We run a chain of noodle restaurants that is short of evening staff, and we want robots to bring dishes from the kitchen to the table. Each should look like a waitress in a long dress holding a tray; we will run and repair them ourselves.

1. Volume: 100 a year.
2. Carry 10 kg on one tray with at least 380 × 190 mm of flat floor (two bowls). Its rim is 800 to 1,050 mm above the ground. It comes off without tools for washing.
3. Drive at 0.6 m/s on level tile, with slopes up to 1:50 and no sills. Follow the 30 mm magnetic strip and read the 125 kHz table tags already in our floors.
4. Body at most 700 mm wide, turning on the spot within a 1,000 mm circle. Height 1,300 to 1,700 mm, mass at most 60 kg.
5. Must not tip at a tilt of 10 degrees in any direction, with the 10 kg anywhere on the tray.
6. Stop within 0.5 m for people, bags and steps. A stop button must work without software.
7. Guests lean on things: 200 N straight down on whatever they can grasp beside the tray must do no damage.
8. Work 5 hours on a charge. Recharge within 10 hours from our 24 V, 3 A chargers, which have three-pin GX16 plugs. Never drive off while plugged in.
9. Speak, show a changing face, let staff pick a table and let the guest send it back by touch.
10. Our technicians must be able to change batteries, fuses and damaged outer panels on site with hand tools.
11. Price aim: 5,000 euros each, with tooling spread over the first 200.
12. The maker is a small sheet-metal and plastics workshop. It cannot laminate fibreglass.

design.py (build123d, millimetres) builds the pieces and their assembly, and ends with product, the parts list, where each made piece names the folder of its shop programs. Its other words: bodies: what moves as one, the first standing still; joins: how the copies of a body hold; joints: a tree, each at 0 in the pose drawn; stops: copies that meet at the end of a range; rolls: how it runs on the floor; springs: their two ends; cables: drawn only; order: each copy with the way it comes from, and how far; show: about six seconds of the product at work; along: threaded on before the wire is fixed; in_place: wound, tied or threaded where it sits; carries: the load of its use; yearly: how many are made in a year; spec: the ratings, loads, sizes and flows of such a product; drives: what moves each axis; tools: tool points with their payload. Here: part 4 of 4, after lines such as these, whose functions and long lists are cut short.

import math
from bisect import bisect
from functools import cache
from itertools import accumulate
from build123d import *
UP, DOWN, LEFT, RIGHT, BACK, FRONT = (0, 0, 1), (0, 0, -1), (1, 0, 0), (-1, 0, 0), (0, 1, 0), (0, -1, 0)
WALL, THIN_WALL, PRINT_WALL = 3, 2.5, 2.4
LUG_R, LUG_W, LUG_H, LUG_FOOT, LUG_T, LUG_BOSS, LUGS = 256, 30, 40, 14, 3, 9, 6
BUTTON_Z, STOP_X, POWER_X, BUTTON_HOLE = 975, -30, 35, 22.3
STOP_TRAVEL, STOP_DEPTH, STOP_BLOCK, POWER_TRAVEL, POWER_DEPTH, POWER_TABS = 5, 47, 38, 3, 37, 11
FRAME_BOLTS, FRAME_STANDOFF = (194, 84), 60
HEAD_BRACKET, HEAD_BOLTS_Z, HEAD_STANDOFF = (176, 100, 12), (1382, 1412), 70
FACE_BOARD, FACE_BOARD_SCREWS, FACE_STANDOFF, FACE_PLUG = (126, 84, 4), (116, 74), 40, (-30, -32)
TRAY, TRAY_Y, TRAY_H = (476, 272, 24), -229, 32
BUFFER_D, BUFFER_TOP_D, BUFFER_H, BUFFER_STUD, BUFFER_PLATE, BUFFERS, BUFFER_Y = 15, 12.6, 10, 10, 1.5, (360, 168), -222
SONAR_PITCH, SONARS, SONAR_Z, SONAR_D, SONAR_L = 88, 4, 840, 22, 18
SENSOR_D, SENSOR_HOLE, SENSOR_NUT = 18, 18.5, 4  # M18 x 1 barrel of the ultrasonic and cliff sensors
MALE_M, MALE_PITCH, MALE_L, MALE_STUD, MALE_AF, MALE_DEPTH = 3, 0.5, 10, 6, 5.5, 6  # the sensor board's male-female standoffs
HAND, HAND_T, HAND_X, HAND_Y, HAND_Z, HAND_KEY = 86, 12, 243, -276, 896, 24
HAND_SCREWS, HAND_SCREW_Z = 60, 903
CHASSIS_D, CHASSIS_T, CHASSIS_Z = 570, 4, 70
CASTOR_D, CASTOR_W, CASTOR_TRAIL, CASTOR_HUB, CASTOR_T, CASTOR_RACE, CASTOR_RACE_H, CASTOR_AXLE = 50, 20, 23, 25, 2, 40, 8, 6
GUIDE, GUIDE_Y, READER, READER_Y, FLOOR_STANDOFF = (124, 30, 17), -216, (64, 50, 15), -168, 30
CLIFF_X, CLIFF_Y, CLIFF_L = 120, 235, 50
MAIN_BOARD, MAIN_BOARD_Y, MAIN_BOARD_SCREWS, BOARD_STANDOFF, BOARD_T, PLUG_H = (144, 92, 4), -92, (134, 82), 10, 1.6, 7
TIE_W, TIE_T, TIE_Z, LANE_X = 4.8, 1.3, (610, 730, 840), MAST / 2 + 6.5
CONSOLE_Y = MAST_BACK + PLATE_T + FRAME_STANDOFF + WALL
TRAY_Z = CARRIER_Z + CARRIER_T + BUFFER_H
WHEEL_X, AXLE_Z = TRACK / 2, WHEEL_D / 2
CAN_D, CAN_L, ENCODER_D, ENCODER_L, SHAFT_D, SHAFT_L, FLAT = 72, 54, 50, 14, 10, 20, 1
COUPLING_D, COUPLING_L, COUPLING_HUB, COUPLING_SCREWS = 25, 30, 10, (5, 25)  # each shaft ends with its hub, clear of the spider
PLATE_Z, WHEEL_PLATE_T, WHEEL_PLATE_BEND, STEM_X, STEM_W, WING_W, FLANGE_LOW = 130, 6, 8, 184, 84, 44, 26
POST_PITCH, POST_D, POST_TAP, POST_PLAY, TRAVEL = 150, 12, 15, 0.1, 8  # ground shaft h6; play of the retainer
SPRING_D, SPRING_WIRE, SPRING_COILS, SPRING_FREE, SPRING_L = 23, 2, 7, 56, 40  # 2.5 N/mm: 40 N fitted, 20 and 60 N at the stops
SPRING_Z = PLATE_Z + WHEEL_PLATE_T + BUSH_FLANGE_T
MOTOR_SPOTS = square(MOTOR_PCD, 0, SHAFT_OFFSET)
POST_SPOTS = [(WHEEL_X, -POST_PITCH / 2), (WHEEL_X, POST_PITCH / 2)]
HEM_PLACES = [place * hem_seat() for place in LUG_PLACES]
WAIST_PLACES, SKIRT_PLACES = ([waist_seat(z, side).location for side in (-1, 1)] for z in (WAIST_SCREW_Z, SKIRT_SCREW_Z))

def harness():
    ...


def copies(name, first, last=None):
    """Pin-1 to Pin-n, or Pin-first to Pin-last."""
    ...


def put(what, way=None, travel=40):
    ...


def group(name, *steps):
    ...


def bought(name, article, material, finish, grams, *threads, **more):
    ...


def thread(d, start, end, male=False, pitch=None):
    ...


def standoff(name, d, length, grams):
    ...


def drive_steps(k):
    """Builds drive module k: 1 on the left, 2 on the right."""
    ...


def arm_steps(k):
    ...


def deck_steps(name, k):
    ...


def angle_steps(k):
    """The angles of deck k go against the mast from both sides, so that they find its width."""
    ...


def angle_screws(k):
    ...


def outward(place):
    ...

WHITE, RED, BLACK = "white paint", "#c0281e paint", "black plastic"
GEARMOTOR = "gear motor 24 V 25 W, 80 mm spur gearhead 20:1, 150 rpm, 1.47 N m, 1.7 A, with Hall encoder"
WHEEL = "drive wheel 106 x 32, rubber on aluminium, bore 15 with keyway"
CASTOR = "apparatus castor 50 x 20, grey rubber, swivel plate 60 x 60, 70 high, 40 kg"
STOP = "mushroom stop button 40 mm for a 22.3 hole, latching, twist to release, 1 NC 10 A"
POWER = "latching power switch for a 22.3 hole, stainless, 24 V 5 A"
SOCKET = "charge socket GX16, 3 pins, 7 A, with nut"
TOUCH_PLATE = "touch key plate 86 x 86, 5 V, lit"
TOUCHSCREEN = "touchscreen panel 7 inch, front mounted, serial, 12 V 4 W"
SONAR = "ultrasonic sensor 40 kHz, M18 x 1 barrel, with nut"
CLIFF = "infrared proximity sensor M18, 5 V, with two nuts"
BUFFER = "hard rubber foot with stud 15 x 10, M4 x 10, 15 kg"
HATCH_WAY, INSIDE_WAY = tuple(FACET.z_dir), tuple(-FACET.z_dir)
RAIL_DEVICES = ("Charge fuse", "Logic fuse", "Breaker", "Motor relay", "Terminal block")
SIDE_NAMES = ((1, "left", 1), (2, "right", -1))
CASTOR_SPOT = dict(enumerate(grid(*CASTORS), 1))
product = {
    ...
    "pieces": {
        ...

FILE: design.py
        **bought("Gearmotor", GEARMOTOR, "steel and aluminium", "dark grey paint", 1450, *[thread(5, (x, y, 0), (x, y, -12)) for x, y in MOTOR_SPOTS]),
        **bought("Gearmotor shaft", GEARMOTOR, "steel C45", "steel", 22),
        **bought("Coupling", "jaw coupling 25 x 30, bores 10 and 10, 5 N m", "aluminium", "aluminium", 32,
                 *[thread(4, (COUPLING_D / 2, 0, z), (SHAFT_D / 2, 0, z)) for z in COUPLING_SCREWS]),
        **bought("Wheel hub", WHEEL, "aluminium", "aluminium", 235), **bought("Tyre", WHEEL, "rubber", "black rubber", 90),
        **bought("Key", "parallel key DIN6885 A 5 x 5 x 16, steel C45", "steel C45", "bright steel", 2.9),
        **bought("Wheel washer", "large washer ISO 7093 M6, 6.4 x 18 x 1.6", "steel", "zinc steel", 2.8),
        **bought("Skirt washer", "large or penny washer ISO7093 M4, 12 x 1, zinc steel", "steel", "zinc steel", 0.77),
        **bought("Beam pin", "slotted spring pin ISO 8752 4 x 16, heavy duty, 11.24 kN", "spring steel", "blackened steel", 0.93),
        **bought("Tray screw", "knurled thumb screw M5 x 12, with collar, head 20 x 11.5", "stainless steel 303", "stainless steel", 15.7, thread(5, (0, 0, 0), (0, 0, -12), True)),
        "Hem screw": {"bought": "ISO7380 M5x12", "finish": WHITE},
        **bought("Shaft circlip", "shaft circlip DIN 471 12 x 1, groove 11.5 x 1.1", "spring steel", "blackened steel", 0.5, flexible=True),
        **bought("Bore circlip", "bore circlip DIN 472 32 x 1.2, groove 33.7 x 1.3", "spring steel", "blackened steel", 2.3, flexible=True),
        **bought("Bush", "long flanged linear ball bush LMF12L, 12 x 21 x 57, flange 42 x 6, sealed, 657 N", "bearing steel 100Cr6", "bright steel", 126),
        **bought("Castor plate", CASTOR, "zinc steel", "zinc steel", 86), **bought("Castor fork", CASTOR, "zinc steel", "zinc steel", 93),
        **bought("Castor wheel", CASTOR, "rubber", "grey", 33),
        **bought("Battery", "sealed lead-acid battery 12 V 22 Ah, 181 x 77 x 167", "lead and ABS", BLACK, 6400),
        **bought("Motor driver", "H-bridge motor driver 24 V 7 A, current limit 5 A, with current-sense output", "aluminium", "blue anodised", 130),
        **bought("Converter", "DC converter 24 V to 12 V 3 A", "aluminium", "aluminium", 150),
        **bought("Voice module", "voice module with 2 x 1 W amplifier, 5 V", "ABS", BLACK, 30), **bought("Radio", "radio module 2.4 GHz, serial, 5 V", "ABS", BLACK, 25),
        **bought("Guide sensor", "magnetic guide sensor, 24 V, output 0 to 5 V", "aluminium", "blue anodised", 120),
        **bought("Card reader", "RFID floor card reader 125 kHz, 5 V", "ABS", BLACK, 60),
        **bought("Sonar module", "ultrasonic ranging module, 4 channels and 2 key inputs, serial, 5 V", "ABS", BLACK, 35),
        **bought("Ultrasonic sensor", SONAR, "ABS", BLACK, 9, thread(SENSOR_D, (0, 0, -SONAR_L), (0, 0, 0), True, 1)),
        **bought("Ultrasonic sensor nut", SONAR, "PA6", BLACK, 1.2, thread(SENSOR_D, (0, 0, 0), (0, 0, SENSOR_NUT), pitch=1)),
        **bought("Cliff sensor", CLIFF, "ABS", "yellow plastic", 22, thread(SENSOR_D, (0, 0, 0), (0, 0, CLIFF_L - 6), True, 1)),
        **bought("Cliff sensor nut", CLIFF, "PA6", BLACK, 1.2, thread(SENSOR_D, (0, 0, 0), (0, 0, SENSOR_NUT), pitch=1)),
        **bought("Path sensor", "infrared time-of-flight sensor, 8 x 8 zones over 45 degrees, 4 m, 15 Hz, serial (UART), 5 V 0.13 A", "ABS", BLACK, 8),
        **bought("Arm plug", "in-line plug and socket, 4 poles, latching, 3 A", "PA6", BLACK, 3),
        **bought("Rail", "top-hat rail EN 60715, 35 x 7.5 x 180", "zinc steel", "zinc steel", 62),
        **bought("Fuse holder", "covered blade fuse holder, screw-down, with 15 A fuse, 32 V, breaks 1000 A", "PA6", BLACK, 20),
        **bought("Charge fuse", "fuse terminal for top-hat rail, with 5 A fuse 5 x 20 and blocking diode", "PA6", "grey plastic", 20),
        **bought("Logic fuse", "fuse terminal for top-hat rail, with 3.15 A fuse 5 x 20", "PA6", "grey plastic", 18),
        **bought("Brake resistor", "aluminium-housed resistor 1.8 ohm 25 W", "aluminium", "gold anodised", 14),
        **bought("Cable tie", "cable tie 4.8 x 250, nylon, 220 N", "PA6", BLACK, 1.75, flexible=True),
        **bought("Breaker", "DC circuit breaker 16 A for top-hat rail", "PA6", "white plastic", 110),
        **bought("Motor relay", "changeover relay 30 A, coil 24 V, on a socket for top-hat rail", "PA6", BLACK, 95),
        **bought("Terminal block", "distribution terminal block, 4 poles, 32 A, for top-hat rail", "PA6", "blue plastic", 80),
        **bought("Speaker", "mylar speaker 40 mm, 8 ohm 1 W", "zinc steel", "black", 11),
        **bought("Hand", TOUCH_PLATE, "PC", "#181a24 plastic", 85, *[thread(4, (x, HAND_SCREW_Z - HAND_Z, 0), (x, HAND_SCREW_Z - HAND_Z, 8)) for x in (HAND_SCREWS / 2, -HAND_SCREWS / 2)]),
        **bought("Hand light", TOUCH_PLATE, "PC", "#4f68f0 plastic", 1),
        **bought("Touchscreen", TOUCHSCREEN, "ABS", BLACK, 420),
        **bought("Touchscreen glass", TOUCHSCREEN, "glass", "#1c2c50 plastic", 33),
        **bought("Stop button", STOP, "PA6", "yellow plastic", 14, thread(22, (0, 0, -13), (0, 0, -0.5), True, 1.5)),
        **bought("Stop button head", STOP, "PA6", "red plastic", 14), **bought("Stop button contacts", STOP, "PA6", "grey plastic", 17),
        **bought("Stop button nut", STOP, "PA6", "grey plastic", 4, thread(22, (0, 0, 0), (0, 0, 6), pitch=1.5)),
        **bought("Power switch", POWER, "stainless steel 304", "stainless steel", 29, thread(22, (0, 0, 0), (0, 0, -16), True, 1)),
        **bought("Power switch button", POWER, "stainless steel 304", "stainless steel", 4.8),
        **bought("Power switch nut", POWER, "brass", "nickel", 5, thread(22, (0, 0, 0), (0, 0, 3), pitch=1)),
        **bought("Charge socket", SOCKET, "zinc", "nickel", 12, thread(16, (0, 0, 0), (0, 0, 11.5), True, 1)),
        **bought("Charge socket nut", SOCKET, "brass", "nickel", 1.4, thread(16, (0, 0, 0), (0, 0, 2), pitch=1)),
        **bought("Buffer stud", BUFFER, "zinc steel", "zinc steel", 2.39, thread(4, (0, 0, 0), (0, 0, BUFFER_STUD), True)),
        **bought("Buffer", BUFFER, "rubber", "black rubber", 1.53),
        **bought("Deck grommet", "rubber grommet for a 40 mm hole, 40 x 32, 3 mm panel", "rubber", "black rubber", 5, flexible=True),
        **bought("Floor grommet", "rubber grommet for a 30 mm hole, 30 x 22, 4 mm panel", "rubber", "black rubber", 4, flexible=True),
        **bought("Carrier spacer", "aluminium round spacer M6 x 15, plain, outside 12", "aluminium", "aluminium", 3.3),
        **bought("Sensor board standoff", f"male-female hexagon standoff M{MALE_M} x {MALE_L} + {MALE_STUD}, {MALE_AF} across flats, brass", "brass", "brass", 2.23,
                 thread(MALE_M, (0, 0, -1.5 * MALE_PITCH), (0, 0, -MALE_STUD), True), thread(MALE_M, (0, 0, MALE_L), (0, 0, MALE_L - MALE_DEPTH))),
        **standoff("Board standoff", 3, BOARD_STANDOFF, 1.8), **standoff("Face standoff", 3, FACE_STANDOFF, 8.2), **standoff("Floor standoff", 4, FLOOR_STANDOFF, 9.2),
        **standoff("Head standoff", 4, HEAD_STANDOFF, 23), **standoff("Torso standoff", 6, FRAME_STANDOFF, 39),
        **{name: {"bought": article} for name, article in {
            "Castor screw": "ISO4762 M6x16", "Castor nut": "ISO7040 M6", "Chassis screw": "ISO4762 M8x16", "Post screw": "ISO4762 M6x16", "Motor screw": "ISO4762 M5x16",
            "Set screw": "ISO4026 M4x8", "Block screw": "ISO4762 M5x12", "Bearing inner ring": "BEARING 6201", "Bearing outer ring": "BEARING 6201",
            "Wheel screw": "ISO4762 M6x12", "Floor screw": "ISO4762 M4x10", "Strap screw": "ISO4762 M4x8", "Pillar nut": "ISO7040 M8",
            "Angle screw": "ISO4762 M8x20", "Angle nut": "ISO7040 M8", "Mast bolt": "ISO4762 M8x60", "Mast nut": "ISO7040 M8",
            "Module screw": "ISO4762 M3x6", "Board screw": "ISO4762 M3x6", "Rail screw": "ISO4762 M4x10", "Rail nut": "ISO10511 M4", "Lug insert": "INSERT M6x12",
            "Lug screw": "ISO4762 M6x16", "Hatch screw": "ISO7380 M4x12", "Beam bolt": "ISO4762 M8x65", "Beam nut": "ISO7040 M8",
            "Torso screw": "ISO7380 M6x12", "Screen screw": "ISO7380 M3x12", "Arm screw": "ISO4762 M8x25", "Carrier screw": "ISO7380 M6x35",
            "Sonar module screw": "ISO4762 M4x6", "Hand screw": "ISO7380 M4x10", "Head bolt": "ISO4762 M4x50", "Head screw": "ISO7380 M4x10",
            "Face screw": "ISO4762 M3x6", "Stud screw": "TAPPING 3.5x13", "Seam pin": "ISO2338 5x20", "Waist insert": "INSERT M4x8", "Waist screw": "ISO10642 M4x12",
            "Bush screw": "ISO4762 M4x8", "Hem insert": "INSERT M5x8", "Skirt screw": "ISO7380 M4x12", "Beam washer": "ISO7089 M8",
            "Brace insert": "INSERT M4x8", "Brace screw": "ISO7380 M4x10", "Path bracket screw": "ISO4762 M4x8", "Path sensor screw": "ISO4762 M3x16",
            "Sensor board screw": "ISO4762 M3x8", "Sensor board nut": "ISO4032 M3",
        }.items()},
    },
    "bodies": {
        "frame": ["Chassis plate-1"],
        **{f"{name} carriage": [f"{piece}-{k}" for piece in ("Wheel plate", "Gearmotor", "Bearing block", "Bore circlip")]
           + [c for piece, n in (("Bush", 2), ("Bush screw", 8), ("Bearing outer ring", 2), ("Motor screw", 4), ("Block screw", 4)) for c in copies(piece, n * k - n + 1, n * k)] for k, name, _ in SIDE_NAMES},
        **{f"{name} wheel": [f"{piece}-{k}" for piece in ("Axle", "Bearing spacer", "Gearmotor shaft", "Coupling", "Shaft circlip", "Key", "Wheel hub", "Tyre", "Wheel washer", "Wheel screw")]
           + [c for piece in ("Bearing inner ring", "Set screw") for c in copies(piece, 2 * k - 1, 2 * k)] for k, name, _ in SIDE_NAMES},
        **{f"castor {part} {k}": [f"Castor {part}-{k}"] for k in CASTOR_SPOT for part in ("fork", "wheel")},
        "stop head": ["Stop button head-1"],
        "power button": ["Power switch button-1"],
    },
    "joins": [
        *[[f"Bearing inner ring-{k}", f"Axle-{(k + 1) // 2}", "press"] for k in range(1, 5)],
        *[[f"Bumper-{k}", "Chassis plate-1", "glue"] for k in range(1, 5)],
        *[[f"Bumper-{k + 4}", f"Spring retainer-{k}", "glue"] for k in range(1, 5)],
        *[[f"Battery pad-{k}", f"Battery strap-{k}", "glue"] for k in (1, 2)],
        *[[f"{device}-1", "Rail-1", "snap"] for device in RAIL_DEVICES],
        *[[tie, "Mast-1", "tie"] for tie in copies("Cable tie", len(TIE_Z))],
        *[[piece, "Mast-1", "glue"] for piece in copies("Mast sleeve", 4) + copies("Head sleeve", 2)],  # retaining compound
        ["Beam saddle-1", "Shoulder beam-1", "weld"],  # TIG, a 2 mm fillet all round
        *[[pin, piece, "press"] for pin in copies("Beam pin", 2) for piece in ("Beam saddle-1", "Mast-1")],
        *[[plate, "Shoulder beam-1", "glue"] for plate in copies("Arm plate", 2)],  # only to keep them in place until the arm screws are in
        *[[f"Seam rib-{k}", f"Skirt {side}-1", "glue"] for k, side in enumerate(("front", "back", "back", "front"), 1)],
        *[[f"Seam pin-{k}", f"Seam rib-{rib}", "glue"] for k, rib in enumerate((1, 1, 4, 4), 1)],
        # The inserts are knurled and melted in, not pressed cold
        *[[f"{insert}-{k}", f"Skirt lug-{k}", "press"] for insert in ("Lug insert", "Hem insert") for k in range(1, LUGS + 1)],
        *[[insert, "Waist ring-1", "press"] for insert in copies("Waist insert", 4)],
        *[[insert, "Chest brace-1", "press"] for insert in copies("Brace insert", 2)],
        # Ribs, frames and brace are bonded to the bare inside of one shell, on the bench; the halves of skirt, torso and head are only screwed.
        ["Hatch frame-1", "Skirt back-1", "glue"], ["Screen frame-1", "Torso back-1", "glue"], ["Chest brace-1", "Torso front-1", "glue"],
        *[[f"{shell} rib-{k}", f"{shell} back-1", "glue"] for shell in ("Torso", "Head") for k in (1, 2)],
        # Visor, crest and ears are on adhesive tape, which a thread cuts for service; the studs are cemented
        *[[piece, "Head front-1", "glue"] for piece in ("Visor-1", "Crest-1", "Left ear-1", "Right ear-1", *copies("Shell stud", 4))],
        ["Speaker-1", "Left ear-1", "glue"], ["Speaker-2", "Right ear-1", "glue"],
        *[[f"{a}-{k}", f"{b}-{k}", "glue"] for k in (1, 2) for a, b in (("Shoulder plug", "Arm tube"), ("Wrist plug", "Arm tube"), ("Upper arm", "Elbow"), ("Forearm", "Elbow"))],
        *[[stud, "Sensor bar-1", "glue"] for stud in copies("Shell stud", 5, 6)],
        ["Touchscreen glass-1", "Touchscreen-1", "glue"], *[[f"Hand light-{k}", f"Hand-{k}", "glue"] for k in (1, 2)],
        *[[piece, "Tray-1", "glue"] for piece in copies("Tray cup", 4) + copies("Tray boss", 2)],
        *[[f"Tray washer-{k}", f"Tray boss-{k}", "glue"] for k in (1, 2)],
    ],
    "joints": [
        *[joint for _, name, s in SIDE_NAMES for joint in (
            {"name": f"{name} suspension", "type": "slide", "on": "frame", "moves": f"{name} carriage", "at": [s * WHEEL_X, POST_PITCH / 2, PLATE_Z], "axis": UP,
             "range": [-TRAVEL, TRAVEL]},  # keeps the tyre on a wavy tiled floor
            {"name": f"{name} wheel", "type": "hinge", "on": f"{name} carriage", "moves": f"{name} wheel", "at": [s * WHEEL_X, 0, AXLE_Z], "axis": LEFT})],
        *[joint for k, (x, y) in CASTOR_SPOT.items() for joint in (
            {"name": f"castor swivel {k}", "type": "hinge", "on": "frame", "moves": f"castor fork {k}", "at": [x, y, CHASSIS_Z], "axis": UP},
            {"name": f"castor wheel {k}", "type": "hinge", "on": f"castor fork {k}", "moves": f"castor wheel {k}", "at": [x, y + CASTOR_TRAIL, CASTOR_D / 2], "axis": LEFT})],
        {"name": "stop button", "type": "slide", "on": "frame", "moves": "stop head", "at": [STOP_X, CONSOLE_Y, BUTTON_Z], "axis": FRONT, "range": [0, STOP_TRAVEL]},
        {"name": "power switch", "type": "slide", "on": "frame", "moves": "power button", "at": [POWER_X, CONSOLE_Y, BUTTON_Z], "axis": FRONT, "range": [0, POWER_TRAVEL]},
    ],
    "stops": [{"joint": f"{name} suspension", "at": at, "between": [f"Bush-{2 * k}", f"Bumper-{2 * k + more}"]} for k, name, _ in SIDE_NAMES for at, more in ((-TRAVEL, 0), (TRAVEL, 4))],
    "springs": [{"copy": f"Suspension spring-{2 * k - 1 + n}", "from": [f"{name} carriage", [s * x, s * y, SPRING_Z]], "to": ["frame", [s * x, s * y, SPRING_Z + SPRING_L]]}
                for k, name, s in SIDE_NAMES for n, (x, y) in enumerate(POST_SPOTS)],
    # It is rated for level indoor floors (1:50 at most) without sills, and has no holding brake: standing, the drivers hold the encoders' count.
    # 150 rpm on 106 mm wheels is 0.83 m/s, the motors' top speed; the controller caps speed at 0.6 m/s and braking at 0.8 m/s2, and bars reverse. The drivers' 5 A limit gives the peak torque.
    # The path sensors watch the floor 700 ahead of the front castors and 540 to each side. From 0.6 m/s the robot stands after 320, with 0.15 s to react.
    # The cliff sensors look for steps behind as it turns.
    "drives": [{"joint": f"{name} wheel", "by": [f"Gearmotor-{k}", f"Gearmotor shaft-{k}"], "rated": 1.47, "peak": 4.3, "speed": 900} for k, name, _ in SIDE_NAMES],
    "rolls": {"along": FRONT, "wheels": [*[[f"{name} wheel", f"Tyre-{k}"] for k, name, _ in SIDE_NAMES], *[[f"castor wheel {k}", f"Castor wheel-{k}"] for k in CASTOR_SPOT]]},
    "tools": [{"on": "Tray-1", "at": [0, TRAY_Y, TRAY_Z + WALL], "payload_kg": 10}],
    "carries": [{"on": ["Tray-1"], "newtons": 98}],
    # Supply rails
    #   24 V battery, two 12 V 22 Ah blocks in series: 15 A fuse, 50 mm of lead from the plus post, then 16 A breaker, in 2.5 mm2.
    #   The charge socket (3 A) joins behind the breaker through a 5 A fuse and a diode, so that its bare pins are dead.
    #   The battery's minus is bonded to the chassis under one strap screw.
    #   24 V motors, 10 A peak: breaker, motor relay, terminal block, then 2 x 1.5 mm2 to each driver.
    #   24 V logic, 1.2 A: breaker, 3.15 A fuse, power switch, terminal block, then the main board and the converter.
    #   12 V, 0.4 A: converter to the touchscreen.   5 V, 1.1 A: the main board's regulator to sensors, face, radio and voice.
    # Loads
    #   Each gearmotor (1.7 A, 5 A peak): its driver, 2 x 1.5 mm2; PWM, direction and current signal on the board's driver plug; its encoder to the encoder plug.
    #   Stop button: on the stop plug, in series with the relay's coil on the relay plug, so it cuts both drivers without software.
    #   The dropped relay lays the drivers' rail on the brake resistor; the motors feed it through the bridges' diodes.
    #   From the motors' top speed that slows the loaded robot at 1.5 m/s2 at first and ever less after; it stands after 0.37 m.
    #   Guide sensor, card reader, two cliff sensors, radio, voice module, touchscreen and face board: each on its own plug of the main board.
    #   Speakers: voice module.   Ultrasonic sensors and touch plates: sonar module.
    #   Sonar module and the two path sensors: each by a four-core lead on its own plug of the sensor board, with 5 V and a serial port to itself.
    #   The sensor board (0.38 A with all its units) is alone on the main board's tray plug, through the left arm and its arm plug.
    #   It reports ranges and keys, a drop in the floor and anything in the skirt's way; a unit that falls silent stops the robot.
    #   The charge socket's third pin reaches the charge plug through the terminal block, and inhibits driving; the charger's plug bridges it to minus.
    #   The main board's plugs are keyed by JST series: VH for the inlet, XA for stop button and guide sensor (24 V), XH for the 5 V units and the relay's coil,
    #   PH for drivers, touchscreen and charge pin (signals only). Plugs of one series and pin count have their supply on the same pins.
    # The plugs at the leads' ends, ring terminals and the boots over the battery posts are not drawn
    "cables": harness(),
    # Screws without a lock nut get thread locker, save the tray's thumb screws; wherever they touch plastic or its inserts, it is a plastics-safe grade.
    # Those that bear on ABS are tightened to 0.12 N m (M3), 0.3 (M4), 0.5 (M5) and 0.9 (M6) at most.
    # The posts' screws are tightened last, with the drive on its posts, so that the bushes align them.
    # The sensor board's screws are tightened after its nuts, so that the board aligns its standoffs.
    # Service, with the robot on its wheels: a skirt half comes off after four screws from outside, and its lugs stay on the chassis.
    # The back half opens batteries and main fuse, the front one drivers and main board; the hatch opens the breaker and the fuses beside it.
    # The touchscreen is drawn out on its leads, and its opening reaches the buttons' nuts and the two brace screws. With arms and shoulders off,
    # the torso's front then comes off after the waist screw. The face board comes out behind the visor, the tray after two thumb screws.
    "order": [
        *drive_steps(1), *drive_steps(2),
        put("Chassis plate-1"),
        *[put([f"Castor {part}-{k}" for part in ("plate", "fork", "wheel")], DOWN) for k in CASTOR_SPOT], put(copies("Castor screw", 16), DOWN, 80),
        put(copies("Castor nut", 16), UP),
        *[group(f"lug {k}", put(f"Skirt lug-{k}"), put(f"Lug insert-{k}", DOWN, 20), put(f"Hem insert-{k}", outward(place), 20)) for k, place in enumerate(HEM_PLACES, 1)],
        *[put(f"@lug {k}", UP) for k in range(1, LUGS + 1)], put(copies("Lug screw", LUGS), DOWN),
        put(copies("Suspension post", 4), UP), put(copies("Post screw", 4), DOWN), put(copies("Bumper", 4), UP, 120),
        put("Floor grommet-1", UP, 15), put(copies("Floor standoff", 4), DOWN), put(copies("Floor screw", 4), UP),
        put(["Guide sensor-1", "Card reader-1"], DOWN), put(copies("Floor screw", 5, 8), DOWN),
        put(copies("Cliff sensor", 2), UP, 50), put(copies("Cliff sensor nut", 2), UP), put(copies("Cliff sensor nut", 3, 4), DOWN),
        put("@drive 1", UP, 200), put("@drive 2", UP, 200), put(copies("Suspension spring", 4), UP, 70),
        put(copies("Bumper", 5, 8), UP, 70), put(copies("Spring retainer", 4), UP, 60), put(copies("Post screw", 5, 8), UP),
        put(copies("Battery cradle", 2), UP, 140), put(copies("Battery", 2), UP, 140), put(copies("Battery pad", 2), UP),
        put(copies("Battery strap", 2), UP, 180), put(copies("Strap screw", 4), UP, 190),
        put(copies("Lower pillar", 4), UP, 190), put(copies("Chassis screw", 4), DOWN, 80),
        group("middle deck", *deck_steps("Middle deck", 1), put(["Motor driver-1", "Motor driver-2", "Converter-1", "Fuse holder-1"], UP), put(copies("Module screw", 8), UP)),
        put("@middle deck", UP), put(copies("Upper pillar", 4), UP),
        group("mast", put("Mast-1"), put(copies("Mast sleeve", 2), LEFT), put(copies("Mast sleeve", 3, 4), BACK), put(copies("Head sleeve", 2), FRONT), *angle_steps(1)),
        put("@mast", UP, 60), *angle_screws(1),
        group("upper deck", *deck_steps("Upper deck", 2), put(["Voice module-1", "Radio-1", "Brake resistor-1"], UP), put(copies("Module screw", 9, 14), UP),
              put(copies("Board standoff", 6), UP), put(copies("Board screw", 6), DOWN), put("Main board-1", UP), put(copies("Board screw", 7, 12), UP),
              put("Rail-1", UP), put(copies("Rail screw", 2), UP), put(copies("Rail nut", 2), DOWN), put([f"{device}-1" for device in RAIL_DEVICES], UP)),
        put("@upper deck", UP, 1100), put(copies("Pillar nut", 4), UP), *angle_steps(2), *angle_screws(2),
        group("waist", put("Waist ring-1"), *[put(f"Waist insert-{k}", outward(place), 20) for k, place in enumerate(WAIST_PLACES + SKIRT_PLACES, 1)]),
        put("@waist", UP, 680), *[{"put": [tie], "in_place": "tied"} for tie in copies("Cable tie", len(TIE_Z))],
        group("weldment", put("Shoulder beam-1"), put("Beam saddle-1", BACK)), group("beam", put("@weldment"), put(copies("Arm plate", 2), BACK)),
        put("@beam", FRONT), put(copies("Beam pin", 2), FRONT), put(copies("Beam washer", 2), FRONT), put(copies("Beam bolt", 2), FRONT, 80),
        group("back plate", put("Back plate-1"), put(copies("Torso standoff", 4), BACK), put(copies("Torso screw", 4), FRONT)),
        put("@back plate", BACK), put(copies("Beam washer", 3, 4), BACK), put(copies("Beam nut", 2), BACK, 70),
        group("torso back", put("Torso back-1"), put("Screen frame-1", FRONT, 110), put(copies("Torso rib", 2), FRONT),
              put(["Stop button-1", "Stop button head-1"], BACK), put("Stop button nut-1", FRONT, 110), put("Stop button contacts-1", FRONT, 110),
              put(["Power switch-1", "Power switch button-1"], BACK, 50), put("Power switch nut-1", FRONT, 110)),
        put("@torso back", BACK, 120), put(copies("Torso screw", 5, 8), BACK), put("Waist screw-2", outward(WAIST_PLACES[1])), put("Neck-1", UP, 300),
        group("brace", put("Chest brace-1"), put(copies("Brace insert", 2), BACK, 20)), group("torso front", put("Torso front-1"), put("@brace", BACK, 130)),
        put("@torso front", FRONT, 160), put(copies("Brace screw", 2), BACK, 80), put("Waist screw-1", outward(WAIST_PLACES[0])),
        put(["Touchscreen-1", "Touchscreen glass-1"], BACK), put(copies("Screen screw", 4), BACK),
        group("skirt front", put("Skirt front-1"), put(["Seam rib-1", "Seam rib-4"], BACK), put(copies("Seam pin", 4), BACK)),
        group("skirt back", put("Skirt back-1"), put("Hatch frame-1", FRONT, 300), put("Charge socket-1", INSIDE_WAY, 320), put("Charge socket nut-1", HATCH_WAY),
              put(copies("Seam rib", 2, 3), FRONT)),
        put("@skirt front", FRONT, 330), put("@skirt back", BACK, 330), *[put(f"Hem screw-{k}", outward(place)) for k, place in enumerate(HEM_PLACES, 1)],
        *[put(f"Skirt {piece}-{k}", outward(place)) for k, place in enumerate(SKIRT_PLACES, 1) for piece in ("washer", "screw")],
        put("Left shoulder-1", LEFT, 150), put("Right shoulder-1", RIGHT, 150),
        arm_steps(1), arm_steps(2), put("@arm 1", DOWN, 70), put("@arm 2", DOWN, 70), put(copies("Arm screw", 4), BACK, 70),
        group("bar", put("Sensor bar-1"), put(copies("Shell stud", 5, 6), BACK, 70), put(copies("Ultrasonic sensor", SONARS), FRONT),
              put(copies("Ultrasonic sensor nut", SONARS), BACK, 70)),

        *[group(f"path {k}", put(f"Path bracket-{k}"), put(f"Path sensor-{k}", (-s, 0, 0)), put(copies("Path sensor screw", 2 * k - 1, 2 * k), (-s, 0, 0))) for k, _, s in SIDE_NAMES],
        group("carrier", put("Tray carrier-1"), put("Sonar module-1", FRONT, 70), put(copies("Sonar module screw", 2), FRONT, 70), put("@path 1", FRONT, 70), put("@path 2", FRONT, 70),
              put(copies("Path bracket screw", 4), FRONT, 70), put(copies("Sensor board standoff", 3), FRONT, 70), put(copies("Sensor board screw", 3), BACK, 150),
              put("Sensor board-1", FRONT, 70), put(copies("Sensor board nut", 3), FRONT, 70),
              put(["Hand-1", "Hand light-1"], LEFT), put(["Hand-2", "Hand light-2"], RIGHT), put(copies("Hand screw", 2), RIGHT), put(copies("Hand screw", 3, 4), LEFT)),
        put("@carrier", FRONT, 150), put(copies("Carrier screw", 4), UP, 50), put("@bar", FRONT, 80),
        {"put": copies("Stud screw", 5, 6), "path": [[0, 30, 0], [0, 0, -60], [0, -200, 0]]}, *[put([f"Buffer stud-{k}", f"Buffer-{k}"], UP) for k in range(1, 5)],
        group("head bracket", put("Head bracket-1"), put(copies("Face standoff", 4), FRONT), put(copies("Face screw", 4), BACK)),
        put("@head bracket", FRONT), put(copies("Head bolt", 2), FRONT, 60), put(copies("Head standoff", 2), BACK),
        group("face", put("Head front-1"), put(copies("Shell stud", 4), BACK, 80)),
        put("@face", FRONT, 100), put(copies("Stud screw", 4), BACK),
        group("skull", put("Head back-1"), put(copies("Head rib", 2), FRONT)), put("@skull", BACK, 120), put(copies("Head screw", 2), BACK),
        put("Face board-1", FRONT), put(copies("Face screw", 5, 8), FRONT), put("Visor-1", FRONT),
        group("left ear", put("Left ear-1"), put("Speaker-1", RIGHT)), group("right ear", put("Right ear-1"), put("Speaker-2", LEFT)),
        put("@left ear", LEFT), put("@right ear", RIGHT), put("Crest-1", UP, 60),
        put("Hatch-1", HATCH_WAY), put(copies("Hatch screw", 4), HATCH_WAY),
        group("tray", put("Tray-1"), put(copies("Tray cup", 4) + copies("Tray boss", 2), DOWN), put(copies("Tray washer", 2), DOWN)),
        {"put": ["@tray"], "path": [[0, 0, 20], [0, -300, 0]]}, put(copies("Tray screw", 2), DOWN),
    ],
    "show": [
        {"light": True, "seconds": 0.5},
        {"move": {"roll": 800}, "seconds": 2.5},
        {"move": {"left suspension": TRAVEL / 2, "right suspension": TRAVEL / 2}, "seconds": 0.4},
        {"move": {"left suspension": 0, "right suspension": 0}, "seconds": 0.4},
        {"light": True, "seconds": 0.7},
        {"move": {"roll": 0}, "seconds": 2.5},  # only brings the model back to its start; in service the robot doesn't back
    ],
    "spec": {"size": [None, None, 1500], "grams": 52600, "volts": 24, "watts": 100, "run_hours": 5,
             "loads": [{"on": "Hand-1", "newtons": 200, "way": DOWN, "at": [HAND_X, HAND_Y, HAND_Z + HAND / 2]}]},  # a guest leans on a hand
}
